**Hand-over after the visit to the school robotics buyer**

They run after-school clubs and want a miniature two-wheel robot car chassis, delivered assembled but without electronics. Pupils add a control board and four AA cells.

- **Volume and cost:** 20,000 a year. Works cost should stay near 6 euros.
- **Load and supply:** 300 g of board and cells, 6 V. Their motor drivers give 1.5 A a channel.
- **Driving:** top speed on the level between 0.5 and 0.8 m/s. It must turn on the spot and climb a ramp of 1 in 6, on hard floor or thin carpet.
- **Size:** it is stored in trays with 185 x 155 x 75 mm of room (length, width, height).
- **Mass:** no more than 250 g without the pupils' load.
- **Deck:** at least 110 x 70 mm, and see-through, so that teachers can check the wiring from above. Fixings are up to M4. The hole pattern will change between batches, and they won't pay for new tooling each time.
- **Spares:** clubs hold hobby wheels and drive units of the common pattern, and these must interchange with ours. The unit is 18.8 mm thick and 22.5 mm high, with two M3 holes 17.5 mm apart, one above the other, 20.6 mm from the axle. The shaft is 5.4 mm in diameter and 36.8 mm long, with flats 3.6 mm apart over 8 mm at each end.
- **Later addition:** a 20 mm slotted disc on each wheel's shaft, to count turns.
- **Use:** indoors, room temperature, dusty floors. Pupils will hold a wheel while it is powered.

Bought drive units let them down last year, so they want ours. Bare motors may be bought.

We are a small hobby-parts maker. We have no machines for cutting gear teeth, and assembly is bench work with hand tools.

## Design

**What the ramp, the trays and the pupils' hands ask**

At the limits the loaded car weighs (0.25 + 0.30) kg x 9.81 = 5.4 N. A ramp of 1 in 6 takes 0.9 N and carpet, at 5 % of the weight, 0.3 N. That is 0.6 N a wheel. The hardest case for the gears is a wheel held by hand at full voltage.

**Decisions**

1. **Two driven wheels and a trailing caster.** Four driven wheels would double the costliest units. A fixed skid is cheaper, but with 2.6 N on it and a friction of 0.3 it drags with 0.8 N, nearly as much as the ramp. The caster's swivel is 103.5 mm behind the axle, with 16 mm of trail. Overall length is 33 + 103.5 + 16 + 12.7 = 165 mm. Swung forward, the caster wheel stays 20 mm behind the motors.

2. **Motors along the car.** A size 130 motor stands 28.2 mm out of its gearbox. Two of them end to end across the car, with two 18.8 mm gearboxes and 6.2 mm from each gearbox to its wheel, need 106 mm. A 155 mm tray leaves 101 mm between the wheels. So each motor lies lengthwise and a crown gear turns the drive through 90°.

3. **66 mm wheels and a ratio of 48.** The wheels stay under the 75 mm limit and keep the lowest part of the drive mounting 19.75 mm off the floor. On them, 0.5 to 0.8 m/s means 145 to 232 rpm. The motor runs free at 9,600 rpm, so the ratio must lie between 41 and 66. A worm would do it in one stage, but at about 40 % efficiency it gives 0.10 N m at stall. Four gear stages at 90 % each give 0.0054 x 48 x 0.66 = 0.17 N m.

4. **Four stages on two axes.** The pairs are 10:24, 9:36, 20:25 and 9:36. Each spur pair has 45 teeth, so at module 0.5, with profile shifts that add up to 0.3, all three fit one centre distance of 11.4 mm. One axis is a 2 mm steel pin; the other is the output shaft, on which the idler runs free.

5. **Moulded gears.** We can't cut teeth, and 40,000 of each gear a year carries a mould. Acetal suits the loaded teeth. The idler is nylon, because it meshes with acetal gears and turns on an acetal shaft. With a wheel held, an output tooth takes 0.17 N m / 9 mm = 19 N. At its tip that gives 6 x 19 x 1.0 / (3 x 0.91²) = 46 MPa at the root. The nine-tooth gear that drives it comes to about 50 MPa. Acetal yields at about 65.

6. **One gearmotor for both sides.** The output shaft comes out at both ends, so the same unit fits left and right. That saves a second pair of housing moulds, which the cost aim demands. Both wheels also turn the same way on the same polarity. The ABS housing splits along the motor's axis, square to the output shaft, and the gears are stacked in one half. A stretched TPU strap holds the motor in its neck and needs no screws.

7. **A clear acrylic deck, laser cut.** Plywood isn't see-through. A moulded deck would need tool work for every new hole pattern. The deck is 138 x 78 x 2.5 mm. The payload bends it most at the cross-shaped windows, where 48 mm of width is left: 81 N mm / 40 mm³ = 2 MPa in the thinnest sheet. Both wheels held while driving forwards add 2 x 170 x 77.9 / 119.5 = 222 N mm, which makes 8 MPa.

8. **Drives hung on flat tabs.** Moulded brackets would need another tool; tabs come from the deck's own sheet. Two flank each gearbox, with their heads on the deck and two M3 screws through all three. Extruded sheet varies by 0.25 mm, so the slots are 2.9 mm wide and the tabs' holes are oblong by 0.5 mm. The gearbox is 22.5 mm high, as the pattern asks; at 23 mm it would lie against the deck, but might not fit a car that encloses it closely. The deck lies 11.5 mm above the axle, not 11.25: the upper nut's flat is 8.75 + 2.75 = 11.5 mm up, so it lies against the deck and can't turn. That leaves 0.25 mm of air over the gearbox. A held wheel driving backwards can tip it through this air, until the end of its motor neck, 17.4 mm behind the screws, meets the deck: 170 / 17.4 / 2 = 5 N a tab. A club's unit with a slimmer neck would lever on its rear edge, 5.4 mm from the screws, and at the same torque pull with 170 / 5.4 / 2 = 16 N a tab. Short of its rounded edges, our housing's wall over the upper screw is 0.74 mm at its thinnest, and bears both tabs' pull with 2 x 5 x 3.2 / 4 / (18.8 x 0.74² / 6) = 5 MPa; ABS yields at about 40.

9. **Wheels.** An ABS rim grips the shaft on two lands and two crush ribs. The rubber tyre is hollow; filling it would add about 20 g a wheel and use up most of the 50 g that the mass limit leaves. The rim clears the mounting screws' heads by 1.3 mm.

10. **Caster.** The deck's underside is at 44.5 mm. A 32.5 mm caster on 12 mm standoffs keeps it level. On the ramp, with the caster swung forward, it carries about 3 N. Both wheels held while driving forwards press it down with another 2 x 170 / 87.5 = 4 N, so I size it for 7 N. Sixteen 3 mm balls run between a pressed plate and a drawn fork, both case-hardened against denting.

11. **Leads and discs.** Each motor ends in two solder tags. Leads go up through a 15 mm hole between the gearboxes. A 20 mm disc on the inner shaft end clears the deck by 1.5 mm. Larger discs need the drives turned round, and then rise through the cross-shaped windows.

**How the pieces are made**

- Plate, tabs: laser cut from one masked acrylic sheet.
- Gear case and cover: ABS, two-plate moulds, gated on the seam.
- Gears, output shaft, caster wheel: three-plate moulds, with pin gates on faces that run on nothing. Split jaws form the shaft's journals and flats.
- Rim: moulded with two slides for the tyre's bed. Strap: moulded with one slide through the loop.
- Tyre: compression moulded round a mandrel and stripped off.
- Caster plate and fork: blanked, pressed or drawn, pierced, hardened, zinc plated.
- Both rivets: cold headed, zinc plated.
- Bought: motors, gear pins, balls, brass standoffs, screws, nuts.

**Bench order**

1. Press the pinion on the motor shaft.
2. Press the pin into the cover. Add crown gear, motor, idler, pin gear and output shaft; grease.
3. Close the case with two screws and stretch the strap onto its hooks. Leads are left to the buyer.
4. Drop the inner tab through its slot. Slide the gearbox in from the side with the outer tab and lower screw, and fit the lower nut.
5. Hold the upper nut against the deck, drive its screw, push tab heads and upper nut against the sheet, tighten.
6. Rivet the caster together and screw it on by its standoffs.
7. Stretch the tyres on and push the wheels to their stops, with an estimated 50 N, to be tested.

For service, a wheel pulls off and two screws free a drive.

**Check against the brief**

- Tray: met, 165 x 139 x 66 mm in 185 x 155 x 75.
- Mass: about 200 g as an estimate (deck and tabs 31, drives 60, wheels 56, caster 28, fixings 20); to be weighed.
- Speed: met, 200 rpm x 0.207 m = 0.69 m/s running free, slightly less loaded.
- Ramp: torque met, 0.02 N m needed against 0.078 in short duty. Grip to be tested; it needs a friction of 0.5 to 0.6 when the caster points forward.
- Turning on the spot: met, by opposite wheel speeds; the caster swings all round, 20 mm clear of the motors.
- Payload: not shown yet. The deck sees 2 MPa, or 8 with both wheels held, and acrylic breaks at about 70, but the windows' sharp corners multiply the stress. They must get a radius, and the peak there be worked out.
- Driver current: met with a wheel held, 1.2 A. Missed for an instant if a motor is reversed at full speed, (6 + 5.2) V / 5 ohm = 2.2 A, so it must be stopped first; whether the clubs' programs can ensure that is still to be asked.
- Deck: met for size (138 x 78 mm against 110 x 70), clarity, M4 (4.3 mm holes) and pattern changes. Tab heads stand 4 mm above it, so boards there need spacers.
- Spares: met for wheels, and for the height of our own unit: the housing is 22.5 mm high and its motor neck 22.4. Its 18.8 mm thickness, holes and shaft follow the pattern too, but the strap's hooks make the neck 21.8 mm thick and a locating boss stands 2 mm out; the buyer must tell us whether the clubs' cars have room for them. The clubs' drive units fit our car. Theirs and ours hang 0.25 mm below the deck; whether the tabs hold them there against a held wheel is to be tested.
- Disc: met, with 1.5 mm to the deck.
- Held wheel: missed. Teeth stay below yield, but there is no slip clutch, and the motor turns 6 V x 1.2 A = 7 W into heat. In a minute that can warm its 18 g by 7 x 60 / (18 x 0.5) = 47 °C, enough to burn a pupil's fingers. Before release each motor must get a self-resetting fuse that carries the ramp's current, 0.16 + (1.2 - 0.16) x 0.02 / 0.17 = 0.28 A, but trips in a stall before the can is hot. Its place and fixing on the motor have to be worked out; its rating, and long and repeated stalls, are to be tested. The model lacks the fuses.
- Cost: not costed; moulds, bought parts and bench time must be priced against the 6 euros before release. One gearmotor for both sides, tabs from the deck's sheet and moulded gears serve it.

Weak spots:

- Acrylic is brittle at the slots' small corners; these need larger radii that still clear the tabs.
- Play in the journals lets a wheel lean by about 0.3°.
- With bores and journals at the loose end of their tolerances, the contact ratio of one gear pair is estimated at only 1.01, and a misplaced gear pin can take it below 1; to be tested. Bores, journals and the pin's place must be held closer first.
- The caster has no seal against dust. On dusty floors that stays open: a shield round the balls has to be designed.

design.py (build123d, millimetres) builds the pieces and their assembly, and ends with product, the parts list, where each made piece names the folder of its shop programs. Its other words: bodies: what moves as one, the first standing still; joins: how the copies of a body hold; joints: a tree, each at 0 in the pose drawn; couples: gears, screws, belts and cables; rolls: how it runs on the floor; order: each copy with the way it comes from, and how far; show: about six seconds of the product at work; set: formed after fitting; along: threaded on before the wire is fixed; carries: the load of its use; yearly: how many are made in a year; spec: the ratings, loads, sizes and flows of such a product; drives: what moves each axis; tools: tool points with their payload; tolerances: datums, sizes and fits that matter, by piece. Part 1 of 2:

FILE: design.py
"""Miniature two-wheel robot chassis: an acrylic plate, two 1:48 gearmotors, two wheels and a swivel caster."""

from math import acos, asin, atan2, cos, degrees, hypot, pi, radians, sin, sqrt, tan

from build123d import *


DRAFT, FINE_DRAFT = 1, 0.6
M3, M3_CLEAR, M3_FREE, NUT_FLATS = 3, 3.2, 3.4, 5.5  # ISO 273 fine where moulded, medium where cut
ABOVE, BELOW = (Align.CENTER, Align.CENTER, Align.MIN), (Align.CENTER, Align.CENTER, Align.MAX)

# Gearbox: X toward the nose, Z along the output shaft, origin on that shaft in the plane of the seam
BOX_NOSE, BOX_REAR, BOX_THICK, BOX_CORNER, BOX_EDGE, BOX_WALL = 11.2, -26, 18.8, 4.5, 0.5, 1.2
MOUNT_X, MOUNT_PITCH, MOUNT_BOSS_D = -20.6, 17.5, 5.4
BOX_HIGH = 22.5
DECK_RISE = (MOUNT_PITCH + NUT_FLATS) / 2  # from the axle up to the deck, which the upper nut's flat lies against
BOX_FACE = BOX_THICK / 2
BOX_FLOOR = BOX_FACE - BOX_WALL
ROOM_REAR, ROOM_CORNER = -25, 9
NECK_END, NECK_D, NECK_FLAT = -38, 22.4, 8.7
LUG_LONG, LUG_WIDE, LUG_THICK, LUG_HOLE, LUG_CORNER = 5, 5, 2.6, 2.8, 1
LOCATOR_D, LOCATOR_HIGH = 4, 2
RING_D, RING_HIGH = 7.4, 0.4
HOOK_X, HOOK_LONG, HOOK_WIDE, HOOK_LIP, HOOK_THICK, HOOK_WINDOW = -31.6, 2.6, 4, 1, 0.9, 1.2
SCREW_X, SCREW_Y, SCREW_BOSS_D, SCREW_LONG = -23.5, 5.6, 5.2, 14
SCREW_CLEAR, SCREW_PILOT, SCREW_PILOT_DEEP, SCREW_RECESS_D, SCREW_RECESS = 1.9, 1.3, BOX_FLOOR, 3.4, 1.6
POCKET_X, POCKET_Y, POCKET_D = -24.2, 9.1, 1.5  # cores out the rear corners
PEG_X, PEG_Y, PEG_D, PEG_HIGH, PEG_PLAY = 8.6, 8.65, 1.3, 2, 0.2
PIN_D, PIN_LONG, PIN_END, PIN_PRESS = 2, 17.8, 9.9, 0.03  # DIN 5402 needle roller, tight in both shells
RUN_PLAY, END_PLAY, LEAD_IN = 0.2, 0.1, 0.3
GEAR_PLAY = 0.1  # in every bore that sets a mesh; with all of it taken up the contact ratio is still 1.2
PIN_HOLE_BAND, BORE_BAND, SHAFT_BAND, PIN_PLACE = [-0.04, 0.025], [-0.02, 0.06], [-0.04, 0.04], 0.13  # what the moulder holds on the fits that set the meshes

# Gear train 10:24, 9:36, 20:25, 9:36 = 1:48; levels along the output shaft, rising toward the case
MODULE, PRESSURE_ANGLE, BACKLASH, ROOT_FILLET, PIN_X = 0.5, 20, 0.06, 0.15, -11.4
PINION_TEETH, CROWN_TEETH, SMALL_TEETH, LARGE_TEETH, IDLER_TEETH, PIN_GEAR_TEETH = 10, 24, 9, 36, 20, 25
# Tooth forms: teeth, then shift, addendum and dedendum in modules; the shifts of each spur pair add up to 0.3, which suits PIN_X
PINION_FORM = (PINION_TEETH, 0.2, 0.9, 1.3)
SMALL_FORM, LARGE_FORM = (SMALL_TEETH, 0.45, 0.85, 1.45), (LARGE_TEETH, -0.15, 1.25, 1.1)
IDLER_FORM, PIN_GEAR_FORM = (IDLER_TEETH, 0.3, 0.95, 1.35), (PIN_GEAR_TEETH, 0, 1.15, 1.2)
PINION_X, PINION_LONG, PINION_PRESS = -21, 5, 0.05
CROWN_BACK, CROWN_ROOT, CROWN_TIP, CROWN_PINION_FOOT, CROWN_PINION_TOP, CROWN_TOP = -4.4, -3.2, -2.15, -1.6, 2.8, 3.4
CROWN_SEAT_D, CROWN_HUB_D, SPACER_D = 4.4, 6, 3.4
CROWN_TOOTH = ((5.7, 0.94, 0.48), (6.8, 1.47, 0.26))  # inner and outer end: radius, width at the root, width at the tip
IDLER_BACK, IDLER_SEAT, IDLER_STEP = -1.2, -0.2, 1.3
POST_D, POST_BORE, JOURNAL_LONG = 7.8, 5.7, 2.5  # the cover's hollow post, which holds the idler in place until the shaft is in
PIN_GEAR_FOOT, PIN_GEAR_STEP = CROWN_TOP + END_PLAY, 4.8
OUTPUT_FOOT, OUTPUT_WIDE, OUTPUT_COLLAR_D = 5, 3, 8  # at stall a tooth takes 19 N, 46 MPa at its root if loaded at its tip; acetal yields at 65
OUTPUT_TOP, IDLER_TOP, COLLAR_TOP = OUTPUT_FOOT + OUTPUT_WIDE, OUTPUT_FOOT - END_PLAY, BOX_FLOOR - END_PLAY
WEB_D, WEB_RECESS = 14, 0.8
SHAFT_D, SHAFT_FLATS, SHAFT_LONG, SHAFT_FLAT_LONG, SHAFT_CORE_D = 5.4, 3.6, 36.8, 8, 1.6  # TT gearmotor shaft
BEARING_D, PIN_BORE, PIN_SEAT_D = SHAFT_D + GEAR_PLAY, PIN_D + GEAR_PLAY, PIN_D - PIN_PRESS

# Size 130 motor: Z along its shaft, origin in its front face
MOTOR_X, MOTOR_D, MOTOR_FLATS, MOTOR_LONG, MOTOR_PLAY = -26.3, 20.1, 15.1, 25, 0.2
CAN_LONG, CAN_WALL, CAN_EDGE, NOSE_D, NOSE_HIGH = 20.3, 0.6, 1, 6.1, 1.6
CRIMP_WIDE, CRIMP_SLIT, CRIMP_LONG, CRIMP_DEEP = 1.6, 0.6, 1.8, 1.2
CAP_EDGE, CAP_WALL, CAP_SPIGOT, CAP_BOSS_D, CAP_BOSS_HIGH = 2.8, 1.2, 2, 10, 2
ROTOR_D, ROTOR_FRONT, ROTOR_REAR, ROTOR_PLAY = 2, 9.5, -28.2, 0.06
KNURL_D, KNURL_ROOT_D, KNURL_LONG, KNURL_RIDGES = 2.15, 1.9, 3.5, 12
BUSH_LONG = 1.8
SLEEVE_D, SLEEVE_GAP = 3.5, 0.2  # the rotor's thrust sleeve, behind the bush
MAGNET_BORE, MAGNET_WIDE, MAGNET_Z, MAGNET_LONG = 13.8, 11.6, -15.5, 12
CORE_D, CORE_Z, CORE_LONG, CORE_HUB_D, POLE_WIDE, SHOE_THICK, SHOE_GAP = 13, -13.5, 8, 4.4, 2, 0.9, 1.6
COIL_IN, COIL_OUT, COIL_THICK = 2.4, 4.9, 1.6
COMMUTATOR_D, COMMUTATOR_Z, COMMUTATOR_LONG, COMMUTATOR_SLIT = 4, -23.6, 6, 0.3
BRUSH_Z, BRUSH_WIDE, BRUSH_THICK, BRUSH_TAIL = -22.4, 1.8, 0.2, 1.5
BRUSH_SET = 0.25  # the leaf's tip is bent in so far, and presses on the commutator
TAG_END, TAG_EYE, TAG_SUNK, TAG_CHANNEL = 9.4, 1, 0.5, 2.2  # the tags pass under the strap in channels; their eyes stand free beyond the cap

# Motor strap, in the gearbox's frame
STRAP_THICK, STRAP_WIDE, STRAP_EYE_WIDE, STRAP_EYE_LONG, STRAP_BAR, STRAP_RING_D = 1.2, 9.6, 11, 10.5, 2.4, 14
STRAP_WINDOW_LONG, STRAP_WINDOW_WIDE, STRAP_CORNER, STRAP_CLEAR = 4.8, 4.6, 2, 0.3
BACK_STRETCH, HOOK_STRETCH = 0.6, 0.7  # it is moulded short at both ends in TPU of 90 Shore A, and pulls the motor home with 10 N or more
STRAP_BACK, STRAP_HOOK = MOTOR_X - MOTOR_LONG + BACK_STRETCH, HOOK_X - HOOK_STRETCH
HOOK_LIP_Z = NECK_FLAT + STRAP_THICK + END_PLAY

# Rim: Z along the axle, outer face up, origin in the middle of its width
RIM_WIDE, LIP_D, LIP_THICK, LIP_ROOT, LIP_EDGE = 26.8, 52, 1.6, 1.9, 0.9
BARREL_D, BARREL_BORE, BARREL_MOUTH = 48.8, 46, 47
STAR_HIGH, STAR_LOW, STAR_THICK = 12.6, 9.8, 1.8
SPOKES, SPOKE_TIP_WIDE, SPOKE_CROTCH_R, SPOKE_FILLET = 5, 3.6, 10.4, 2.5
DIMPLE_R, DIMPLE_D, DIMPLE_DEEP = 15.5, 1.6, 0.5
LEDGE_BORE, LEDGE_TOP, LEDGE_THICK = 43.4, 8.6, 1.2
DISH_D, DISH_FLOOR_D, DISH_FLOOR, DISH_WALL = 17.4, 15.6, 5.2, 1.6
HUB_CAP_D, HUB_CAP_TOP = 9, 9.8
RIB_THICK, RIB_FOOT = 1.1, 1.6
HUB_D, OVER_HUB, SOCKET_D, SOCKET_FLATS, SOCKET_DEEP = 11.25, 30, 5.45, 3.65, 6  # socket for the TT gearmotor shaft; only its lands and ribs grip
HUB_CORE_D = 3.5  # leaves a shoulder of 6 mm2 under the shaft's end
LAND_D, CRUSH_D, CRUSH_BITE, CRUSH_LEAD = 5.32, 0.6, 0.05, 1  # the wheel goes on and comes off with about 50 N
HUB_END = RIM_WIDE / 2 - OVER_HUB

# Tyre, in the rim's frame
TYRE_D, TYRE_WIDE, TYRE_SHOULDER, TREAD_DEEP = 66, 25.8, 1.6, 0.7
TYRE_WALL, BEAD_WIDE, BEAD_GRIP = 1.9, 2.2, 0.8  # the beads are stretched 3 % on the barrel
BLOCKS, BLOCK_ANGLE, BLOCK_DRAFT, BLOCK_ROWS = 28, 9.4, 10, ((1.3, 3.9), (5.2, 7.7), (9, 12.6))
SEAM_WIDE, SEAM_HIGH, SIDEWALL_RING_R = 0.5, 0.15, 27.6

# Plate, in the product's frame
SHEET, SHEET_SCATTER = 2.5, 0.25  # extruded sheet, ISO 7823-2
SLOT_PLAY, SLOT_CORNER = 0.2, 0.3
TAB_SLOT_WIDE = 2.9  # takes a tab from the thickest sheet
PLATE_FRONT, PLATE_LONG, PLATE_WIDE, END_RISE = 16.5, 138, 78, 11
END_R = ((PLATE_WIDE / 2) ** 2 + END_RISE**2) / (2 * END_RISE)
SPARE_D, ROW_XS, ROW_PITCH, CORNER_XS, EDGE_ROW_Y = 4.3, (-78.2, -1.5), 15.5, (-106, 0), 33.2
SLOT_WIDE, SIDE_SLOT_X, SIDE_SLOT_LONG, ARC_SLOT_INSET, ARC_SLOT_ANGLE = 4.5, -78.7, 36, 7, 35
WIRE_HOLE_X, WIRE_HOLE_D = -21.8, 15
CROSS_X, CROSS_Y, CROSS_LONG, CROSS_WIDE, CROSS_ARM = -41.6, 10, 21.4, 15, 7
TAB_STEM, TAB_HEAD, TAB_HEAD_HIGH, TAB_FOOT, TAB_CORNER = 12, 16.5, 4, 4.5, 1.5

# Caster: Z along the swivel, origin in the top face of its plate
SWIVEL_X, CASTER_PITCH_X, CASTER_PITCH_Y, TRAIL = -103.5, 24, 30, 16
STANDOFF_LONG, STANDOFF_FLATS, STANDOFF_CHAMFER = 12, 4.7, 0.35
STRIP, LOBE_R, WAIST_X, WAIST_Y = 1.2, 4.4, 16, 16.7
CASTER_HOLE = 3.6  # ISO 273 coarse, which leaves the standoffs a ledge
RACE_R, PRESS_R, FLANGE_R, DISH_SLOPE, RACE_SLOPE, FLANGE_SLOPE = 8.8, 1.8, 2.4, 50, 40, 46  # radii to the middle of the strip
BALL_D, BALLS, GROOVE_R, FORK_GROOVE_SLOPE = 3, 16, 1.6, 34
FORK_R, FORK_KNEE, FORK_BLEND, FORK_GAP, FORK_BEND = 13.7, -11, 3, 14.6, 1.2
SKIRT_DEEP, SKIRT_X, SKIRT_BLEND, FORK_HEEL, LEG_TIP_R = 4, 3, 12, -13.5, 4.6
KINGPIN_D, KINGPIN_SET_D, KINGPIN_SET_HIGH, RIVET_PLAY, SWIVEL_PLAY = 5, 7.4, 1.1, 0.2, 0.3
KINGPIN_SHOULDER_D, KINGPIN_HEAD_D, KINGPIN_HEAD_HIGH = 6.5, 10, 1.5
AXLE_D, AXLE_HEAD_D, AXLE_HEAD_HIGH, AXLE_SET_D, AXLE_SET_HIGH = 4, 8.6, 1.6, 6, 1.1
AXLE_TENON_D = 3.3  # its shoulder keeps the riveting from closing the fork on the wheel
RIVET_DIMPLE_D, RIVET_DIMPLE_DEEP, RIVET_EDGE = 3.2, 0.7, 0.5
ROLLER_D, ROLLER_WIDE, ROLLER_CROWN, ROLLER_EDGE, ROLLER_HOLLOW_D, ROLLER_WEB = 25.4, 13, 0.7, 1, 19.4, 2.6
ROLLER_HUB_D, ROLLER_HUB_LONG, ROLLER_BORE = 8.4, 14.1, 4.3
GATE_NOTCH_WIDE, GATE_NOTCH_DEEP = 2, 0.3  # in the hub's end, keeps the gate's pip off the fork

RACE_BEND = GROOVE_R + STRIP / 2
VALLEY_Z = -(PRESS_R + FLANGE_R) * (1 - cos(radians(FLANGE_SLOPE)))
RIDGE_Z = VALLEY_Z + (PRESS_R + RACE_BEND) * (1 - cos(radians(RACE_SLOPE)))
DISH_Z = RIDGE_Z - (PRESS_R + RACE_BEND) * (1 - cos(radians(DISH_SLOPE)))
BALL_Z = RIDGE_Z - STRIP - BALL_D / 2
FORK_TOP = BALL_Z - BALL_D / 2 + (PRESS_R + RACE_BEND) * (1 - cos(radians(FORK_GROOVE_SLOPE)))
FORK_SIDE = FORK_GAP / 2 + STRIP

# Places in the product
AXLE_Z = TYRE_D / 2
PLATE_Z = AXLE_Z + DECK_RISE
CASTER_Z = PLATE_Z - STANDOFF_LONG
ROLLER_Z = ROLLER_D / 2 - CASTER_Z
BOX_Y = PLATE_WIDE / 2 - SHEET - BOX_FACE
TAB_OFFSET = BOX_FACE + SHEET / 2
WHEEL_OFFSET = SHAFT_LONG / 2 - SOCKET_DEEP - HUB_END
SIDES = (1, -1)  # left, right


def polar(r, angle):
    return r * cos(radians(angle)), r * sin(radians(angle))


def drafted(d, long):
    """What a core pin leaves: diameter d at its top, and wider by the fine draft at its foot."""
    return Solid.make_cone(d / 2 + long * tan(radians(FINE_DRAFT)), d / 2, long)


def mouth(d, level, way=1):
    """The lead-in of a bore that runs up (1) or down (-1) from that height."""
    return Solid.make_cone(d / 2 + LEAD_IN, d / 2 - LEAD_IN / 3, 4 * LEAD_IN / 3, Plane((0, 0, level), z_dir=(0, 0, way)))


def make_plate():
    corner_front, corner_rear = PLATE_FRONT - END_RISE, PLATE_FRONT - PLATE_LONG + END_RISE
    half = PLATE_WIDE / 2
    with BuildPart() as plate:
        with BuildSketch():
            with BuildLine():
                Line((corner_rear, -half), (corner_front, -half))
                RadiusArc((corner_front, -half), (corner_front, half), -END_R)
                Line((corner_front, half), (corner_rear, half))
                RadiusArc((corner_rear, half), (corner_rear, -half), -END_R)
            make_face()
            # Notches for the outer tabs, slots for the inner ones; the web between them locates the gearbox in any thickness of sheet
            offset = (BOX_THICK - SLOT_PLAY + TAB_SLOT_WIDE) / 2
            with Locations(*[(MOUNT_X, side * (BOX_Y + way * offset)) for side in SIDES for way in SIDES]):
                RectangleRounded(TAB_STEM + 2 * SLOT_PLAY, TAB_SLOT_WIDE, SLOT_CORNER, mode=Mode.SUBTRACT)
            # Encoder windows and the opening for leads
            with Locations(*[(CROSS_X, side * CROSS_Y) for side in SIDES]):
                Rectangle(CROSS_LONG, CROSS_ARM, mode=Mode.SUBTRACT)
                Rectangle(CROSS_ARM, CROSS_WIDE, mode=Mode.SUBTRACT)
            with Locations((WIRE_HOLE_X, 0)):
                Circle(WIRE_HOLE_D / 2, mode=Mode.SUBTRACT)
            # Slots and holes for boards and sensors
            with Locations(*[(SIDE_SLOT_X, side * EDGE_ROW_Y) for side in SIDES]):
                SlotOverall(SIDE_SLOT_LONG, SLOT_WIDE, mode=Mode.SUBTRACT)
            with BuildLine(mode=Mode.PRIVATE):
                arc = CenterArc((PLATE_FRONT - END_R, 0), END_R - ARC_SLOT_INSET, -ARC_SLOT_ANGLE / 2, ARC_SLOT_ANGLE)
            SlotArc(arc, SLOT_WIDE, mode=Mode.SUBTRACT)
            with Locations(*[(x, k * ROW_PITCH) for x in ROW_XS for k in (-1, 0, 1)], *[(x, side * EDGE_ROW_Y) for x in CORNER_XS for side in SIDES]):
                Circle(SPARE_D / 2, mode=Mode.SUBTRACT)
            with Locations((SWIVEL_X, 0)), GridLocations(CASTER_PITCH_X, CASTER_PITCH_Y, 2, 2):
                Circle(M3_FREE / 2, mode=Mode.SUBTRACT)
        extrude(amount=SHEET)
    return plate.part


def make_tab():
    """Origin midway between its two holes."""
    shoulder, foot = DECK_RISE + SHEET, -MOUNT_PITCH / 2 - TAB_FOOT
    with BuildPart() as tab:
        with BuildSketch() as outline:
            with Locations((0, foot)):
                Rectangle(TAB_STEM, shoulder - foot, align=(Align.CENTER, Align.MIN))
            with Locations((0, shoulder)):
                Rectangle(TAB_HEAD, TAB_HEAD_HIGH, align=(Align.CENTER, Align.MIN))
            levels = outline.vertices().group_by(Axis.Y)
            fillet(levels[0] + levels[-1], TAB_CORNER)
            # Oblong holes: head and upper nut are pushed against a thin or thick plate before the screws are tightened
            with GridLocations(0, MOUNT_PITCH, 1, 2):
                SlotCenterToCenter(2 * SHEET_SCATTER, M3_FREE, rotation=90, mode=Mode.SUBTRACT)
        extrude(amount=SHEET)
    return tab.part


def flatted(d, flats):
    """A circle with two flats, which look along Y."""
    with BuildSketch() as section:
        Circle(d / 2)
        Rectangle(2 * d, flats, mode=Mode.INTERSECT)
    return section.sketch


def neck_body(d, flat, start, end):
    """Half of a flatted round along X, with draft on both ends."""
    with BuildPart() as body:
        extrude(Plane.YZ.offset(start - 1) * flatted(d, 2 * flat), amount=end - start + 2)
        with BuildSketch():
            with Locations(((start + end) / 2, 0)):
                Rectangle(end - start, 2 * d)
        extrude(amount=d, taper=DRAFT, mode=Mode.INTERSECT)
    return body.part


def motor_room():
    return neck_body(MOTOR_D + MOTOR_PLAY, (MOTOR_FLATS + MOTOR_PLAY) / 2, NECK_END - 1, MOTOR_X + MOTOR_FLATS / 2 * tan(radians(DRAFT)))


def box_plan(rear, nose, high, corner):
    with BuildSketch() as plan:
        with Locations((rear, 0)):
            Rectangle(nose - rear, high, align=(Align.MIN, Align.CENTER))
        fillet(plan.vertices().group_by(Axis.X)[-1], corner)
    return plan.sketch


MOUNT_HOLES = [(MOUNT_X, side * MOUNT_PITCH / 2) for side in SIDES]
SCREW_HOLES = [(SCREW_X, side * SCREW_Y) for side in SIDES]
PEGS = [(PEG_X, side * PEG_Y) for side in SIDES]


def gearbox_shell():
    """What case and cover share: the seam at z = 0, the outer face up."""
    with BuildPart() as shell:
        extrude(box_plan(BOX_REAR, BOX_NOSE, BOX_HIGH, BOX_CORNER), amount=BOX_FACE, taper=DRAFT)
        fillet(shell.edges().group_by(Axis.Z)[-1], BOX_EDGE)
        add(neck_body(NECK_D, NECK_FLAT, NECK_END, ROOM_REAR))
        # Nose lug
        extrude(box_plan(BOX_NOSE - BOX_WALL / 2, BOX_NOSE + LUG_LONG, LUG_WIDE, LUG_CORNER), amount=LUG_THICK / 2)
        with Locations((BOX_NOSE + LUG_LONG / 2, 0)):
            Cylinder(LUG_HOLE / 2, LUG_THICK, align=ABOVE, mode=Mode.SUBTRACT)
        # Gear room, motor seat, and the bulkhead's notch for the motor's nose
        extrude(box_plan(ROOM_REAR, BOX_NOSE - BOX_WALL, BOX_HIGH - 2 * BOX_WALL, ROOM_CORNER), amount=BOX_FLOOR, taper=DRAFT, mode=Mode.SUBTRACT)
        add(motor_room(), mode=Mode.SUBTRACT)
        with BuildSketch(Plane.YZ.offset(MOTOR_X - 1)):
            Circle((NOSE_D + END_PLAY) / 2)
        extrude(amount=NOSE_HIGH + 1 + END_PLAY, mode=Mode.SUBTRACT)
        # Bosses for the mounting screws and case screws, tied into the corners
        grow = BOX_FLOOR * tan(radians(DRAFT))
        with BuildPart(mode=Mode.PRIVATE) as bosses:
            for places, d in ((MOUNT_HOLES, MOUNT_BOSS_D), (SCREW_HOLES, SCREW_BOSS_D)):
                with Locations(*places):
                    Cone(d / 2 - grow, d / 2, BOX_FLOOR, align=ABOVE)
            Box(-2 * NECK_END, BOX_HIGH - BOX_WALL, BOX_FACE, align=ABOVE, mode=Mode.INTERSECT)
        add(bosses.part)
        with BuildSketch():
            for side in SIDES:
                back, wall = ROOM_REAR - BOX_WALL / 2, side * (BOX_HIGH - BOX_WALL) / 2
                corners = [(back, side * SCREW_Y), (SCREW_X, side * SCREW_Y), (MOUNT_X, side * MOUNT_PITCH / 2), (MOUNT_X, wall), (back, wall)]
                Polygon(*corners[::side], align=None)
        extrude(amount=BOX_FLOOR)
        with Locations(*MOUNT_HOLES):
            add(drafted(M3_CLEAR, BOX_FACE), mode=Mode.SUBTRACT)
        with Locations(*[(POCKET_X, side * POCKET_Y) for side in SIDES]):
            add(drafted(POCKET_D, BOX_FLOOR), mode=Mode.SUBTRACT)
        # Ring round the output bearing
        with Locations((0, 0, BOX_FACE)):
            Cylinder(RING_D / 2, RING_HIGH, align=ABOVE)
        # Strap hook with a ramp, over the window that its lip is moulded through
        with BuildSketch(Plane.XZ):
            top = HOOK_LIP_Z + HOOK_THICK
            Polygon((HOOK_X - HOOK_LONG, NECK_FLAT), (HOOK_X, NECK_FLAT), (HOOK_X, HOOK_LIP_Z), (HOOK_X + HOOK_LIP, HOOK_LIP_Z), (HOOK_X + HOOK_LIP, top), (HOOK_X - HOOK_LONG / 3, top), align=None)
        extrude(amount=HOOK_WIDE / 2, both=True)
        with Locations((HOOK_X + HOOK_WINDOW / 2, 0)):
            Box(HOOK_WINDOW, HOOK_WIDE, NECK_FLAT, align=ABOVE, mode=Mode.SUBTRACT)
    return shell.part


def make_gear_case():
    with BuildPart() as case:
        add(gearbox_shell())
        # Locating boss, which holds the gear pin's upper end
        with Locations((PIN_X, 0, BOX_FACE)):
            Cylinder(LOCATOR_D / 2, LOCATOR_HIGH, align=ABOVE)
        fillet(case.edges().group_by(Axis.Z)[-1], BOX_EDGE)
        with Locations((PIN_X, 0)):
            Cylinder(PIN_SEAT_D / 2, PIN_END + RUN_PLAY, align=ABOVE, mode=Mode.SUBTRACT)
            add(mouth(PIN_SEAT_D, BOX_FLOOR), mode=Mode.SUBTRACT)
        Hole(BEARING_D / 2)
        add(mouth(BEARING_D, BOX_FLOOR), mode=Mode.SUBTRACT)
        with Locations(*SCREW_HOLES):
            add(drafted(SCREW_CLEAR, BOX_FACE - SCREW_RECESS), mode=Mode.SUBTRACT)
        with Locations(*[(x, y, BOX_FACE) for x, y in SCREW_HOLES]):
            Cylinder(SCREW_RECESS_D / 2, SCREW_RECESS, align=BELOW, mode=Mode.SUBTRACT)
        with Locations(*PEGS):
            Cylinder(PEG_D / 2, PEG_HIGH, align=BELOW)
        chamfer(case.edges().group_by(Axis.Z)[0], LEAD_IN)
    return case.part


def make_gear_cover():
    """The gears are stacked in this half; their levels count against its Z."""
    crown_seat, idler_seat, journal = END_PLAY - CROWN_BACK, END_PLAY - IDLER_SEAT, BOX_FACE + RING_HIGH - JOURNAL_LONG
    with BuildPart() as cover:
        add(gearbox_shell())
        # Seat of the crown gear, with the pin's lower end
        with Locations((PIN_X, 0, crown_seat)):
            Cone(CROWN_SEAT_D / 2, CROWN_SEAT_D / 2 + END_PLAY, BOX_FLOOR - crown_seat, align=ABOVE)
            Cylinder(PIN_SEAT_D / 2, PIN_LONG - PIN_END - crown_seat, align=ABOVE, mode=Mode.SUBTRACT)
            add(mouth(PIN_SEAT_D, 0), mode=Mode.SUBTRACT)
        # Post for the idler; the shaft passes through it to a parallel journal
        with Locations((0, 0, idler_seat)):
            Cone(POST_D / 2, POST_D / 2 + END_PLAY, BOX_FLOOR - idler_seat, align=ABOVE)
            add(drafted(POST_BORE, journal - idler_seat), mode=Mode.SUBTRACT)
        with Locations((0, 0, journal)):
            Cone(POST_BORE / 2, BEARING_D / 2, LEAD_IN, align=ABOVE, mode=Mode.SUBTRACT)
        Hole(BEARING_D / 2)
        with Locations(*SCREW_HOLES):
            add([drafted(SCREW_PILOT, SCREW_PILOT_DEEP), mouth(SCREW_PILOT, 0)], mode=Mode.SUBTRACT)
        with Locations(*PEGS):
            Cylinder((PEG_D + PEG_PLAY) / 2, PEG_HIGH + LEAD_IN, align=ABOVE, mode=Mode.SUBTRACT)
    return cover.part


def gear_outline(form, level):
    """Involute spur gear with filleted roots at that height, one tooth on +X."""
    teeth, shift, addendum, dedendum = form
    alpha = radians(PRESSURE_ANGLE)
    pitch = MODULE * teeth / 2
    base, root, tip = pitch * cos(alpha), pitch + MODULE * (shift - dedendum), pitch + MODULE * (shift + addendum)
    thick = MODULE * (pi / 2 + 2 * shift * tan(alpha)) - BACKLASH / 2

    def half_angle(r):
        roll = acos(min(base / r, 1))
        return degrees(thick / (2 * pitch) + tan(alpha) - alpha - tan(roll) + roll)

    foot = sqrt(root * (root + 2 * ROOT_FILLET))
    spread = half_angle(foot) + degrees(asin(ROOT_FILLET / (root + ROOT_FILLET)))
    start = max(base, foot)
    radii = [start + (tip - start) * k / 4 for k in range(5)]
    with BuildLine() as tooth:
        for way in SIDES:
            Spline(*[polar(r, way * half_angle(r)) for r in radii])
            if foot < base:
                Line(polar(foot, way * half_angle(foot)), polar(base, way * half_angle(base)))
            RadiusArc(polar(foot, way * half_angle(foot)), polar(root, way * spread), way * ROOT_FILLET)
        Line(polar(tip, -half_angle(tip)), polar(tip, half_angle(tip)))
        RadiusArc(polar(root, spread), polar(root, 360 / teeth - spread), -root)
    with BuildSketch(Plane.XY.offset(level)) as outline:
        make_face([edge.rotate(Axis.Z, 360 * k / teeth) for k in range(teeth) for edge in tooth.edges()])
    return outline.sketch


def make_pinion():
    bore = (ROTOR_D - PINION_PRESS) / 2
    with BuildPart() as pinion:
        extrude(gear_outline(PINION_FORM, 0), amount=PINION_LONG, dir=(0, 0, 1))
        Cylinder(bore, PINION_LONG, align=ABOVE, mode=Mode.SUBTRACT)
        add(mouth(2 * bore, 0), mode=Mode.SUBTRACT)
    return pinion.part


def crown_tooth():
    with BuildPart() as tooth:
        for r, root, tip in CROWN_TOOTH:
            with BuildSketch(Plane.YZ.offset(r)):
                Polygon((-root / 2, CROWN_ROOT), (root / 2, CROWN_ROOT), (tip / 2, CROWN_TIP), (-tip / 2, CROWN_TIP), align=None)
        loft(ruled=True)
    return tooth.part


def make_crown_gear():
    with BuildPart() as crown:
        with Locations((0, 0, CROWN_BACK)):
            Cylinder(CROWN_TOOTH[-1][0] + END_PLAY, CROWN_ROOT - CROWN_BACK, align=ABOVE)
        with PolarLocations(0, CROWN_TEETH):
            add(crown_tooth())
        with Locations((0, 0, CROWN_ROOT)):
            Cylinder(CROWN_HUB_D / 2, CROWN_PINION_FOOT - CROWN_ROOT, align=ABOVE)
        extrude(gear_outline(SMALL_FORM, CROWN_PINION_FOOT), amount=CROWN_PINION_TOP - CROWN_PINION_FOOT, dir=(0, 0, 1))
        with Locations((0, 0, CROWN_PINION_TOP)):
            Cylinder(SPACER_D / 2, CROWN_TOP - CROWN_PINION_TOP, align=ABOVE)
        Hole(PIN_BORE / 2)
        add(mouth(PIN_BORE, CROWN_BACK), mode=Mode.SUBTRACT)
    return crown.part


def make_idler_gear():
    pilot = POST_D + LEAD_IN
    with BuildPart() as idler:
        extrude(gear_outline(LARGE_FORM, IDLER_BACK), amount=IDLER_STEP - IDLER_BACK, dir=(0, 0, 1))
        extrude(gear_outline(IDLER_FORM, IDLER_STEP), amount=IDLER_TOP - IDLER_STEP, dir=(0, 0, 1))
        # Recess that drops over the cover's post, and whose floor runs on it
        with Locations((0, 0, IDLER_BACK)):
            Cylinder(pilot / 2, IDLER_SEAT - IDLER_BACK, align=ABOVE, mode=Mode.SUBTRACT)
        Hole(BEARING_D / 2)
        add([mouth(pilot, IDLER_BACK), mouth(BEARING_D, IDLER_TOP, -1)], mode=Mode.SUBTRACT)
    return idler.part


def make_pin_gear():
    with BuildPart() as gear:
        extrude(gear_outline(PIN_GEAR_FORM, PIN_GEAR_FOOT), amount=PIN_GEAR_STEP - PIN_GEAR_FOOT, dir=(0, 0, 1))
        extrude(gear_outline(SMALL_FORM, PIN_GEAR_STEP), amount=OUTPUT_TOP - PIN_GEAR_STEP, dir=(0, 0, 1))
        with Locations((0, 0, OUTPUT_TOP)):
            Cylinder(SPACER_D / 2, COLLAR_TOP - OUTPUT_TOP, align=ABOVE)
        Hole(PIN_BORE / 2)
        add(mouth(PIN_BORE, PIN_GEAR_FOOT), mode=Mode.SUBTRACT)
    return gear.part


def make_output_shaft():
    flat_start = SHAFT_LONG / 2 - SHAFT_FLAT_LONG
    with BuildPart() as shaft:
        Cylinder(SHAFT_D / 2, SHAFT_LONG)
        chamfer(shaft.edges().filter_by(GeomType.CIRCLE), LEAD_IN)
        with Locations(*[(0, side * (SHAFT_FLATS + SHAFT_D) / 2, way * (flat_start + SHAFT_FLAT_LONG / 2)) for side in SIDES for way in SIDES]):
            Box(SHAFT_D, SHAFT_D, SHAFT_FLAT_LONG, mode=Mode.SUBTRACT)
        extrude(gear_outline(LARGE_FORM, OUTPUT_FOOT), amount=OUTPUT_WIDE, dir=(0, 0, 1))
        # Sunk web, and the collar that runs on the case's floor
        with BuildSketch(Plane.XY.offset(OUTPUT_TOP)):
            Circle(WEB_D / 2)
            Circle(OUTPUT_COLLAR_D / 2, mode=Mode.SUBTRACT)
        extrude(amount=-WEB_RECESS, mode=Mode.SUBTRACT)
        with Locations((0, 0, OUTPUT_TOP)):
            Cylinder(OUTPUT_COLLAR_D / 2, COLLAR_TOP - OUTPUT_TOP, align=ABOVE)
        with Locations(*[Location((0, 0, way * SHAFT_LONG / 2), (90 + 90 * way, 0, 0)) for way in SIDES]):
            add(drafted(SHAFT_CORE_D, SHAFT_LONG / 2), mode=Mode.SUBTRACT)
    return shaft.part


def strap_loop(out, end):
    """The strap's course round the motor, so far outside its inner face, from the motor's back up to end."""
    with BuildSketch(Plane.XZ) as profile:
        upper = [(end, NECK_FLAT + out), (NECK_END - 1, NECK_FLAT + out), (STRAP_BACK - out, MOTOR_FLATS / 2 + STRAP_CLEAR + out)]
        Polygon(*upper, *[(x, -z) for x, z in upper[::-1]], align=None)
        fillet(profile.vertices().group_by(Axis.X)[0], CAP_EDGE + out)
    return profile.sketch


def make_motor_strap():
    back, tip = STRAP_BACK, STRAP_HOOK + STRAP_BAR
    with BuildPart() as outline:
        with BuildSketch():
            with Locations((tip - STRAP_EYE_LONG / 2, 0)):
                RectangleRounded(STRAP_EYE_LONG, STRAP_EYE_WIDE, STRAP_CORNER)
            with Locations((back - 2 * STRAP_THICK, 0)):
                Rectangle(HOOK_X - back, STRAP_WIDE, align=(Align.MIN, Align.CENTER))
            with Locations((STRAP_HOOK - STRAP_WINDOW_LONG / 2, 0)):
                Rectangle(STRAP_WINDOW_LONG, STRAP_WINDOW_WIDE, mode=Mode.SUBTRACT)
        extrude(amount=BOX_THICK, both=True)
        # Ring round the motor's rear boss
        with BuildSketch(Plane.YZ.offset(back)):
            Circle(STRAP_RING_D / 2)
        extrude(amount=2 * STRAP_THICK, both=True)
        with BuildSketch(Plane.YZ.offset(back)):
            Circle((CAP_BOSS_D + RUN_PLAY) / 2)
        extrude(amount=2 * STRAP_THICK, both=True, mode=Mode.SUBTRACT)
    with BuildPart() as strap:
        extrude(strap_loop(STRAP_THICK, tip + 1), amount=STRAP_RING_D, both=True)
        extrude(strap_loop(0, tip + 2), amount=STRAP_RING_D, both=True, mode=Mode.SUBTRACT)
        add(outline.part, mode=Mode.INTERSECT)
    return strap.part


def can_section(inset, level):
    return Plane.XY.offset(level) * flatted(MOTOR_D - 2 * inset, MOTOR_FLATS - 2 * inset)


def make_motor_can():
    with BuildPart() as can:
        extrude(can_section(0, 0), amount=-CAN_LONG)
        fillet(can.edges().group_by(Axis.Z)[-1], CAN_EDGE)
        Cylinder(NOSE_D / 2, NOSE_HIGH, align=ABOVE)
        extrude(can_section(CAN_WALL, -CAN_WALL), amount=-CAN_LONG, mode=Mode.SUBTRACT)
        with Locations((0, 0, NOSE_HIGH - CAN_WALL)):
            Cylinder(NOSE_D / 2 - CAN_WALL, NOSE_HIGH, align=BELOW, mode=Mode.SUBTRACT)
        Hole(ROTOR_D / 2 + LEAD_IN)
        # Two tabs, slit free and crimped into the end cap's grooves
        with Locations((0, 0, -CAN_LONG)), GridLocations(MOTOR_D, 0, 2, 1):
            Box(4 * CAN_WALL, CRIMP_WIDE + 2 * CRIMP_SLIT, CRIMP_LONG, align=ABOVE, mode=Mode.SUBTRACT)
        with BuildSketch(Plane.XZ):
            root, tip = MOTOR_D / 2 - CAN_WALL, MOTOR_D / 2 - CRIMP_DEEP
            Polygon((tip, -CAN_LONG), (tip + CAN_WALL, -CAN_LONG), (root + CAN_WALL - END_PLAY, CRIMP_LONG - CAN_LONG), (root, CRIMP_LONG - CAN_LONG), align=None)
            mirror(about=Plane.YZ)
        extrude(amount=CRIMP_WIDE / 2, both=True)
    return can.part


def make_motor_cap():
    with BuildPart() as cap:
        extrude(can_section(0, -CAN_LONG), amount=CAN_LONG - MOTOR_LONG)
        fillet(cap.edges().group_by(Axis.Z)[0], CAP_EDGE)
        with Locations((0, 0, -MOTOR_LONG)):
            Cylinder(CAP_BOSS_D / 2, CAP_BOSS_HIGH, align=BELOW)
        fillet(cap.edges().group_by(Axis.Z)[0], BOX_EDGE)
        extrude(can_section(CAN_WALL, -CAN_LONG), amount=CAP_SPIGOT)
        extrude(can_section(CAN_WALL + CAP_WALL, CAP_WALL - MOTOR_LONG), amount=MOTOR_LONG, mode=Mode.SUBTRACT)
        Hole((ROTOR_D + ROTOR_PLAY) / 2, depth=-ROTOR_REAR)
        # Grooves for the can's tabs
        with GridLocations(MOTOR_D, 0, 2, 1):
            Box(2 * CRIMP_DEEP, CRIMP_WIDE + 2 * CRIMP_SLIT, MOTOR_LONG, align=BELOW, mode=Mode.SUBTRACT)
        # Slots for the brushes, channels for their tags
        with Locations((0, MOTOR_FLATS / 2, BRUSH_Z)):
            with GridLocations(COMMUTATOR_D + BRUSH_THICK, 0, 2, 1):
                Box(BRUSH_THICK, MOTOR_FLATS / 2, BRUSH_WIDE, mode=Mode.SUBTRACT)
            with GridLocations(COMMUTATOR_D + TAG_END, 0, 2, 1):
                Box(TAG_END, 2 * TAG_SUNK, TAG_CHANNEL, mode=Mode.SUBTRACT)
    return cap.part


def make_motor_brush():
    """A leaf on the commutator, whose outer end is the solder tag."""
    x, y = COMMUTATOR_D / 2, MOTOR_FLATS / 2 - TAG_SUNK
    tip, root = x - BRUSH_SET, MOTOR_FLATS / 2 - CAN_WALL - CAP_WALL
    with BuildPart() as brush:
        with BuildSketch():
            Polygon((x, root), (tip, -BRUSH_TAIL), (tip + BRUSH_THICK, -BRUSH_TAIL), (x + BRUSH_THICK, root), (x + BRUSH_THICK, y),
                    (TAG_END, y), (TAG_END, y + BRUSH_THICK), (x, y + BRUSH_THICK), align=None)
        extrude(amount=BRUSH_WIDE / 2, both=True)
        fillet(brush.edges().filter_by(Axis.Y).group_by(Axis.X)[-1], TAG_EYE / 2)
        with Locations((TAG_END - TAG_EYE, y, 0)):
            Cylinder(TAG_EYE / 2, TAG_EYE, rotation=(90, 0, 0), mode=Mode.SUBTRACT)
    return brush.part


def make_motor_magnet():
    with BuildPart() as magnet:
        with BuildSketch(Plane.XY.offset(MAGNET_Z)):
            Circle(MOTOR_D / 2 - CAN_WALL)
            Circle(MAGNET_BORE / 2, mode=Mode.SUBTRACT)
            Rectangle(MOTOR_D, MAGNET_WIDE, align=(Align.MIN, Align.CENTER), mode=Mode.INTERSECT)
        extrude(amount=MAGNET_LONG)
    return magnet.part


def make_motor_bush():
    with BuildPart() as bush:
        with Locations((0, 0, NOSE_HIGH - CAN_WALL)):
            Cylinder(NOSE_D / 2 - CAN_WALL, BUSH_LONG, align=BELOW)
        Hole((ROTOR_D + ROTOR_PLAY) / 2)
    return bush.part


def make_motor_rotor():
    """The shaft with its knurled end, its three-pole iron core and its thrust sleeve."""
    with BuildPart() as rotor:
        with Locations((0, 0, ROTOR_REAR)):
            Cylinder(ROTOR_D / 2, ROTOR_FRONT - ROTOR_REAR, align=ABOVE)
        chamfer(rotor.edges().filter_by(GeomType.CIRCLE), LEAD_IN)
        with BuildSketch(Plane.XY.offset(ROTOR_FRONT - 2 * LEAD_IN)):
            Polygon(*[polar(d / 2, (360 * k + at) / KNURL_RIDGES) for k in range(KNURL_RIDGES) for d, at in ((KNURL_D, 0), (KNURL_ROOT_D, 180))], align=None)
        extrude(amount=-KNURL_LONG)
        with BuildSketch(Plane.XY.offset(CORE_Z)):
            Circle(CORE_D / 2)
            Circle(CORE_D / 2 - SHOE_THICK, mode=Mode.SUBTRACT)
            with PolarLocations(CORE_D / 2, 3, start_angle=60):
                Rectangle(4 * SHOE_THICK, SHOE_GAP, mode=Mode.SUBTRACT)
            Circle(CORE_HUB_D / 2)
            with PolarLocations(0, 3):
                Rectangle((CORE_D - SHOE_THICK) / 2, POLE_WIDE, align=(Align.MIN, Align.CENTER))
        extrude(amount=CORE_LONG)
        with BuildSketch(Plane.XY.offset(CORE_Z + CORE_LONG)):
            Circle(SLEEVE_D / 2)
        extrude(amount=NOSE_HIGH - CAN_WALL - BUSH_LONG - SLEEVE_GAP - CORE_Z - CORE_LONG)
    return rotor.part


def make_motor_coil():
    with BuildPart() as coil:
        with BuildSketch(Plane.YZ.offset(COIL_IN)):
            with Locations((0, CORE_Z + CORE_LONG / 2)):
                RectangleRounded(POLE_WIDE + 2 * COIL_THICK, CORE_LONG + 2 * COIL_THICK, COIL_THICK)
                Rectangle(POLE_WIDE, CORE_LONG, mode=Mode.SUBTRACT)
        extrude(amount=COIL_OUT - COIL_IN)
    return coil.part


def make_motor_commutator():
    with BuildPart() as commutator:
        with BuildSketch(Plane.XY.offset(COMMUTATOR_Z)):
            Circle(COMMUTATOR_D / 2)
            Circle(ROTOR_D / 2, mode=Mode.SUBTRACT)
            with PolarLocations(COMMUTATOR_D / 2, 3, start_angle=30):
                Rectangle(2 * COMMUTATOR_SLIT, COMMUTATOR_SLIT, mode=Mode.SUBTRACT)
        extrude(amount=COMMUTATOR_LONG)
    return commutator.part


def star_level(r):
    """Height of the spokes' face, which falls from the dish to the barrel."""
    return STAR_HIGH + (STAR_LOW - STAR_HIGH) * (r - DISH_D / 2) / ((BARREL_BORE - DISH_D) / 2)


def make_rim():
    face, reach = RIM_WIDE / 2, (BARREL_BORE + BARREL_D) / 4
    dish_back, dish_out = DISH_FLOOR - DISH_WALL, DISH_D / 2 + DISH_WALL
    with BuildPart() as rim:
        # Star, dish and hub
        with BuildSketch(Plane.XZ) as web:
            Polygon((0, HUB_END), (HUB_D / 2, HUB_END), (HUB_D / 2 + (dish_back - HUB_END) * tan(radians(FINE_DRAFT)), dish_back), (DISH_FLOOR_D / 2 + DISH_WALL, dish_back),
                    (dish_out, star_level(dish_out) - STAR_THICK), (reach, star_level(reach) - STAR_THICK), (reach, star_level(reach)), (DISH_D / 2, STAR_HIGH),
                    (DISH_FLOOR_D / 2, DISH_FLOOR), (HUB_CAP_D / 2 + RUN_PLAY, DISH_FLOOR), (HUB_CAP_D / 2, HUB_CAP_TOP), (0, HUB_CAP_TOP), align=None)
            fillet([v for v in web.vertices() if 0 < v.X < DISH_D / 2 + END_PLAY and v.Y > dish_back + END_PLAY], LIP_EDGE)
        revolve(axis=Axis.Z)
        with BuildSketch() as star:
            tip = degrees(SPOKE_TIP_WIDE / 2 / reach)
            Polygon(*[polar(r, 360 * k / SPOKES + at) for k in range(SPOKES) for r, at in ((reach, -tip), (reach, tip), (SPOKE_CROTCH_R, 180 / SPOKES))], align=None)
            fillet([v for v in star.vertices() if hypot(v.X, v.Y) < reach - 1], SPOKE_FILLET)
        extrude(amount=OVER_HUB, both=True, mode=Mode.INTERSECT)
        with Locations((0, 0, star_level(DIMPLE_R) - DIMPLE_DEEP)), PolarLocations(DIMPLE_R, SPOKES):
            Cylinder(DIMPLE_D / 2, STAR_THICK, align=ABOVE, mode=Mode.SUBTRACT)
        # A rib behind each spoke
        with BuildPart(mode=Mode.PRIVATE) as rib:
            with BuildSketch(Plane.XZ):
                inner = (DISH_D + DISH_FLOOR_D) / 4 + DISH_WALL / 2
                Polygon((HUB_D / 2 - 1, RIB_FOOT), (reach, RIB_FOOT), (reach, star_level(reach) - STAR_THICK / 2), (inner, STAR_HIGH - STAR_THICK / 2), (inner, DISH_FLOOR - DISH_WALL / 2), (HUB_D / 2 - 1, DISH_FLOOR - DISH_WALL / 2), align=None)
            extrude(amount=RIB_THICK, both=True)
            with BuildSketch(Plane.XY.offset(RIB_FOOT)):
                Rectangle(2 * LIP_D, RIB_THICK)
            extrude(amount=face, taper=-DRAFT, mode=Mode.INTERSECT)
        with PolarLocations(0, SPOKES):
            add(rib.part)
        # Barrel with a lip at each side for the tyre's beads, and the ledge that the spokes end on
        with BuildSketch(Plane.XZ) as barrel:
            lip = [(BARREL_D / 2, face - LIP_ROOT), (LIP_D / 2, face - LIP_THICK), (LIP_D / 2, face), (BARREL_MOUTH / 2, face)]
            ledge = [(BARREL_BORE / 2, LEDGE_TOP), (LEDGE_BORE / 2, LEDGE_TOP), (LEDGE_BORE / 2, LEDGE_TOP - LEDGE_THICK), (BARREL_BORE / 2, LEDGE_TOP - LEDGE_THICK)]
            Polygon(*lip, *ledge, *[(r, -z) for r, z in lip[::-1]], align=None)
            ends = barrel.vertices().group_by(Axis.Y)
            fillet(ends[0] + ends[-1], LIP_EDGE)
        revolve(axis=Axis.Z)
        # Socket with a lead-in
        socket = flatted(SOCKET_D, SOCKET_FLATS)
        extrude(Plane.XY.offset(HUB_END) * socket, amount=SOCKET_DEEP, mode=Mode.SUBTRACT)
        chamfer(rim.faces().sort_by(Axis.Z)[0].inner_wires()[0].edges(), LEAD_IN)
        # The shaft is centred by a narrow land on each round side, and gripped by a crush rib on each flat
        with BuildSketch(Plane.XY.offset(HUB_END + CRUSH_LEAD)):
            Rectangle(SOCKET_D + CRUSH_D, CRUSH_D)
            Circle(LAND_D / 2, mode=Mode.SUBTRACT)
        extrude(amount=SOCKET_DEEP - CRUSH_LEAD)
        rib_pitch = SHAFT_FLATS + CRUSH_D - 2 * CRUSH_BITE
        with Locations((0, 0, HUB_END + CRUSH_LEAD)), GridLocations(0, rib_pitch, 1, 2):
            Cone(CRUSH_D / 6, CRUSH_D / 2, CRUSH_LEAD, align=ABOVE)
        with Locations((0, 0, HUB_END + 2 * CRUSH_LEAD)), GridLocations(0, rib_pitch, 1, 2):
            Cylinder(CRUSH_D / 2, SOCKET_DEEP - 2 * CRUSH_LEAD, align=ABOVE)
        # Above the shoulder that stops the shaft's end, the hub is cored out
        with BuildSketch(Plane.XY.offset(HUB_END + SOCKET_DEEP)):
            Circle(HUB_CORE_D / 2)
        extrude(amount=HUB_CAP_TOP - STAR_THICK - HUB_END - SOCKET_DEEP, taper=FINE_DRAFT, mode=Mode.SUBTRACT)
    return rim.part


def tyre_section(under, half_wide, bore, corner):
    """The crowned section, so far under the tread, as a sketch in radius and height."""
    with BuildSketch() as section:
        Circle(TYRE_D / 2 - under)
        with Locations((bore, 0)):
            Rectangle(TYRE_D, 2 * half_wide, align=(Align.MIN, Align.CENTER), mode=Mode.INTERSECT)
        fillet([v for v in section.vertices() if v.X > bore + 1 and abs(v.Y) > 1], corner)
    return section.sketch


def make_tyre():
    seat, bead, lip = BARREL_D / 2 - BEAD_GRIP, RIM_WIDE / 2 - LIP_ROOT, LIP_D / 2
    reach = 3 * TREAD_DEEP
    lean = reach * tan(radians(BLOCK_DRAFT))
    with BuildPart() as blocks:
        with BuildSketch(Plane.XZ):
            for a, b in BLOCK_ROWS:
                top = sqrt((TYRE_D / 2) ** 2 - ((a + b) / 2) ** 2)
                with Locations(*[(top, way * (a + b) / 2) for way in SIDES]):
                    Polygon((-reach, -(b - a) / 2 - lean), (reach, lean - (b - a) / 2), (reach, (b - a) / 2 - lean), (-reach, (b - a) / 2 + lean), align=None)
            add(tyre_section(0, TYRE_WIDE / 2 + TREAD_DEEP / 2, lip, TYRE_SHOULDER + TREAD_DEEP), mode=Mode.INTERSECT)
            add(tyre_section(2 * TREAD_DEEP, TYRE_WIDE / 2 - TREAD_DEEP / 2, seat, TYRE_SHOULDER), mode=Mode.SUBTRACT)
        revolve(axis=Axis.Z, revolution_arc=BLOCK_ANGLE)
    with BuildPart() as tyre:
        with BuildSketch(Plane.XZ):
            add(tyre_section(TREAD_DEEP, TYRE_WIDE / 2, lip, TYRE_SHOULDER))
            # Seam down the middle of the tread, and a ring on each sidewall
            sunk = SEAM_WIDE / 2 - SEAM_HIGH
            with Locations((TYRE_D / 2 - TREAD_DEEP - sunk, 0), *[(SIDEWALL_RING_R, way * (TYRE_WIDE / 2 - sunk)) for way in SIDES]):
                Circle(SEAM_WIDE / 2)
            # Beads, which lie on the barrel behind the lips
            Polygon((seat, -bead), (BARREL_D / 2, -bead), (lip, LIP_THICK - RIM_WIDE / 2), (lip, RIM_WIDE / 2 - LIP_THICK), (BARREL_D / 2, bead), (seat, bead), align=None)
            add(tyre_section(TREAD_DEEP + TYRE_WALL, TYRE_WIDE / 2 - TYRE_WALL, lip + TYRE_WALL, TYRE_SHOULDER / 4), mode=Mode.SUBTRACT)
            Polygon((seat - 1, BEAD_WIDE - bead), (lip, BEAD_WIDE - bead), (lip + TYRE_WALL, TYRE_WALL - TYRE_WIDE / 2), (lip + TYRE_WALL, TYRE_WIDE / 2 - TYRE_WALL), (lip, bead - BEAD_WIDE), (seat - 1, bead - BEAD_WIDE), align=None, mode=Mode.SUBTRACT)
        revolve(axis=Axis.Z)
        with PolarLocations(0, BLOCKS, start_angle=-BLOCK_ANGLE / 2):
            add(blocks.part)
    return tyre.part


def make_standoff():
    corner = STANDOFF_FLATS / sqrt(3)
    with BuildPart() as standoff:
        with BuildSketch():
            RegularPolygon(STANDOFF_FLATS / 2, 6, major_radius=False)
        extrude(amount=STANDOFF_LONG)
        with BuildSketch(Plane.XZ) as turned:
            with Locations((M3 / 2, 0)):
                Rectangle(corner + END_PLAY - M3 / 2, STANDOFF_LONG, align=(Align.MIN, Align.MIN))
            chamfer(turned.vertices().group_by(Axis.X)[-1], STANDOFF_CHAMFER + END_PLAY)
        revolve(axis=Axis.Z, mode=Mode.INTERSECT)
    return standoff.part


def pressed_face(r, z, bends, level, reach):
    """One face of a pressed disc, as a line in radius and height from the axis to reach.
    The middle of the strip is flat up to (r, z), then follows bends (radius, degrees upward); level is the face's height above it."""
    heading = 0

    def on_face(point, angle):
        return point + Vector(*polar(level, angle + 90))

    here = Vector(r, z)
    with BuildLine() as line:
        Line((0, z + level), on_face(here, 0))
        for radius, turn in bends:
            side = 90 if turn > 0 else -90
            centre = here + Vector(*polar(radius, heading + side))
            angles = [heading + turn * part for part in (0, 0.5, 1)]
            ThreePointArc(*[on_face(centre - Vector(*polar(radius, a + side)), a) for a in angles])
            heading += turn
            here = centre - Vector(*polar(radius, heading + side))
        Line(on_face(here, 0), (reach, here.Y + level))
    return line.line


def pressed_side(r, z, bends, level, reach, to):
    """All that lies between that face and the height to."""
    face = pressed_face(r, z, bends, level, reach)
    ends = face.vertices().sort_by(Axis.X)
    with BuildPart() as body:
        with BuildSketch(Plane.XZ):
            with BuildLine():
                add(face)
                Polyline((0, ends[0].Y), (0, to), (reach, to), (reach, ends[-1].Y))
            make_face()
        revolve(axis=Axis.Z)
    return body.part

def caster_plate_side(way, reach=CASTER_PITCH_Y, depth=10):
    """What lies above (1) or below (-1) the caster plate: sunk centre, raceway, and the rise to the flange."""
    bends = [(PRESS_R, DISH_SLOPE), (RACE_BEND, -DISH_SLOPE - RACE_SLOPE), (PRESS_R, RACE_SLOPE + FLANGE_SLOPE), (FLANGE_R, -FLANGE_SLOPE)]
    return pressed_side(RACE_R - (PRESS_R + RACE_BEND) * sin(radians(DISH_SLOPE)), DISH_Z - STRIP / 2, bends, way * STRIP / 2, reach, way * depth)


def caster_plate_outline():
    """Four lobes, joined by hollow arcs."""
    lobe = Vector(CASTER_PITCH_X / 2, CASTER_PITCH_Y / 2)

    def hollow(along, across, waist):
        return (along**2 + (waist - across) ** 2 - LOBE_R**2) / (2 * (LOBE_R - waist + across))

    side_r, end_r = hollow(lobe.Y, lobe.X, WAIST_X), hollow(lobe.X, lobe.Y, WAIST_Y)
    a, b = (lobe + (centre - lobe).normalized() * LOBE_R for centre in (Vector(WAIST_X + side_r, 0), Vector(0, WAIST_Y + end_r)))
    with BuildSketch() as outline:
        with BuildLine():
            for way in SIDES:
                ThreePointArc((way * a.X, -a.Y), (way * WAIST_X, 0), (way * a.X, a.Y))
                ThreePointArc((-b.X, way * b.Y), (0, way * WAIST_Y), (b.X, way * b.Y))
                for side in SIDES:
                    RadiusArc((way * a.X, side * a.Y), (way * b.X, side * b.Y), -way * side * LOBE_R)
        make_face()
    return outline.sketch


def make_caster_plate():
    with BuildPart() as plate:
        extrude(caster_plate_outline(), amount=STANDOFF_LONG / 2, both=True)
        for way in SIDES:
            add(caster_plate_side(way), mode=Mode.SUBTRACT)
        Hole((KINGPIN_D + RIVET_PLAY) / 2)
        with GridLocations(CASTER_PITCH_X, CASTER_PITCH_Y, 2, 2):
            Hole(CASTER_HOLE / 2)
    return plate.part


def fork_form(inset, tail=TRAIL + 2 * LEG_TIP_R, foot=-CASTER_Z):
    """The drawn shape out to the fork's outer face (inset 0) or inner face (inset STRIP): a round crown with its raceway, which narrows to the legs."""
    top, side = FORK_TOP - inset, FORK_SIDE - inset
    touch = degrees(atan2(FORK_SIDE, FORK_KNEE) - acos(FORK_R / hypot(FORK_KNEE, FORK_SIDE)))
    knee = FORK_KNEE + inset * tan(radians(touch - 90) / 2)
    x, y = polar(FORK_R - inset, touch)
    slope = FORK_GROOVE_SLOPE
    bends, half = [(PRESS_R, -slope), (RACE_BEND, 2 * slope), (PRESS_R, -slope)], (PRESS_R + RACE_BEND) * sin(radians(slope))
    with BuildPart() as form:
        with BuildSketch(Plane.XY.offset(top)) as plan:
            with BuildLine():
                ThreePointArc((x, -y), (FORK_R - inset, 0), (x, y))
                Polyline((x, y), (knee, side), (-tail, side), (-tail, -side), (knee, -side), (x, -y))
            make_face()
            fillet([v for v in plan.vertices() if abs(v.X - knee) < 0.01], FORK_BLEND + inset)
        extrude(amount=top - foot, dir=(0, 0, -1))
        fillet(form.edges().group_by(Axis.Z)[-1].sort_by(Axis.X)[1:], FORK_BEND + STRIP - inset)
        add(pressed_side(RACE_R - half, FORK_TOP - STRIP / 2, bends, STRIP / 2 - inset, RACE_R + half + END_PLAY, 0), mode=Mode.SUBTRACT)
    return form.part


def fork_profile():
    """The fork seen from the side: a low skirt in front, which runs out into the raked legs."""
    skirt, axle = FORK_TOP - SKIRT_DEEP, Vector(-TRAIL, ROLLER_Z)

    def tangent(point, way):
        reach = Vector(point) - axle
        return axle + Vector(*polar(LEG_TIP_R, degrees(atan2(reach.Y, reach.X) + way * acos(LEG_TIP_R / reach.length))))

    heel, toe = (FORK_HEEL, FORK_TOP - STRIP), (SKIRT_X, skirt)
    with BuildSketch(Plane.XZ) as profile:
        with BuildLine():
            Polyline(tangent(toe, -1), toe, (FORK_R + 1, skirt), (FORK_R + 1, 0), (FORK_HEEL, 0), heel, tangent(heel, 1))
            ThreePointArc(tangent(heel, 1), axle + Vector(*polar(LEG_TIP_R, 225)), tangent(toe, -1))
        make_face()
        fillet([v for v in profile.vertices() if abs(v.X - SKIRT_X) < 0.01], SKIRT_BLEND)
    return profile.sketch


AXLE_HOLES = ((1, AXLE_TENON_D), (-1, AXLE_D))  # leg, and what passes through it


def make_caster_fork():
    with BuildPart() as fork:
        add(fork_form(0))
        add(fork_form(STRIP), mode=Mode.SUBTRACT)
        extrude(fork_profile(), amount=2 * FORK_R, both=True, mode=Mode.INTERSECT)
        Hole((KINGPIN_SHOULDER_D + RUN_PLAY) / 2)
        for side, d in AXLE_HOLES:
            with Locations(Location((-TRAIL, 0, ROLLER_Z), (-90 * side, 0, 0))):
                Cylinder((d + RIVET_PLAY) / 2, FORK_R, align=ABOVE, mode=Mode.SUBTRACT)
    return fork.part


def upset_end(shank_d, head_d, level, high):
    """Section of a rivet's upset end, from the shank round to the axis."""
    top = level + high
    return [(shank_d / 2, level), (head_d / 2, level), (head_d / 2, top - RIVET_EDGE), (head_d / 2 - 2 * RIVET_EDGE, top), (RIVET_DIMPLE_D / 2, top), (0, top - RIVET_DIMPLE_DEEP)]


KINGPIN_SEAT = FORK_TOP - STRIP - SWIVEL_PLAY
KINGPIN_BODY = [(0, KINGPIN_SEAT - KINGPIN_HEAD_HIGH), (KINGPIN_HEAD_D / 2 - RIVET_EDGE, KINGPIN_SEAT - KINGPIN_HEAD_HIGH), (KINGPIN_HEAD_D / 2, KINGPIN_SEAT - KINGPIN_HEAD_HIGH + RIVET_EDGE),
                (KINGPIN_HEAD_D / 2, KINGPIN_SEAT), (KINGPIN_SHOULDER_D / 2, KINGPIN_SEAT), (KINGPIN_SHOULDER_D / 2, DISH_Z - STRIP), (KINGPIN_D / 2, DISH_Z - STRIP)]


def make_swivel_rivet():
    with BuildPart() as rivet:
        with BuildSketch(Plane.XZ):
            Polygon(*KINGPIN_BODY, *upset_end(KINGPIN_D, KINGPIN_SET_D, DISH_Z, KINGPIN_SET_HIGH), align=None)
        revolve(axis=Axis.Z)
    return rivet.part


def axle_dome():
    """The crown of the axle's head, from its pole to its rim."""
    return Edge.make_tangent_arc((0, -FORK_SIDE - AXLE_HEAD_HIGH), (1, 0), (AXLE_HEAD_D / 2, -FORK_SIDE - RIVET_EDGE))


AXLE_BODY = [(AXLE_HEAD_D / 2, -FORK_SIDE), (AXLE_D / 2, -FORK_SIDE), (AXLE_D / 2, FORK_GAP / 2), (AXLE_TENON_D / 2, FORK_GAP / 2)]
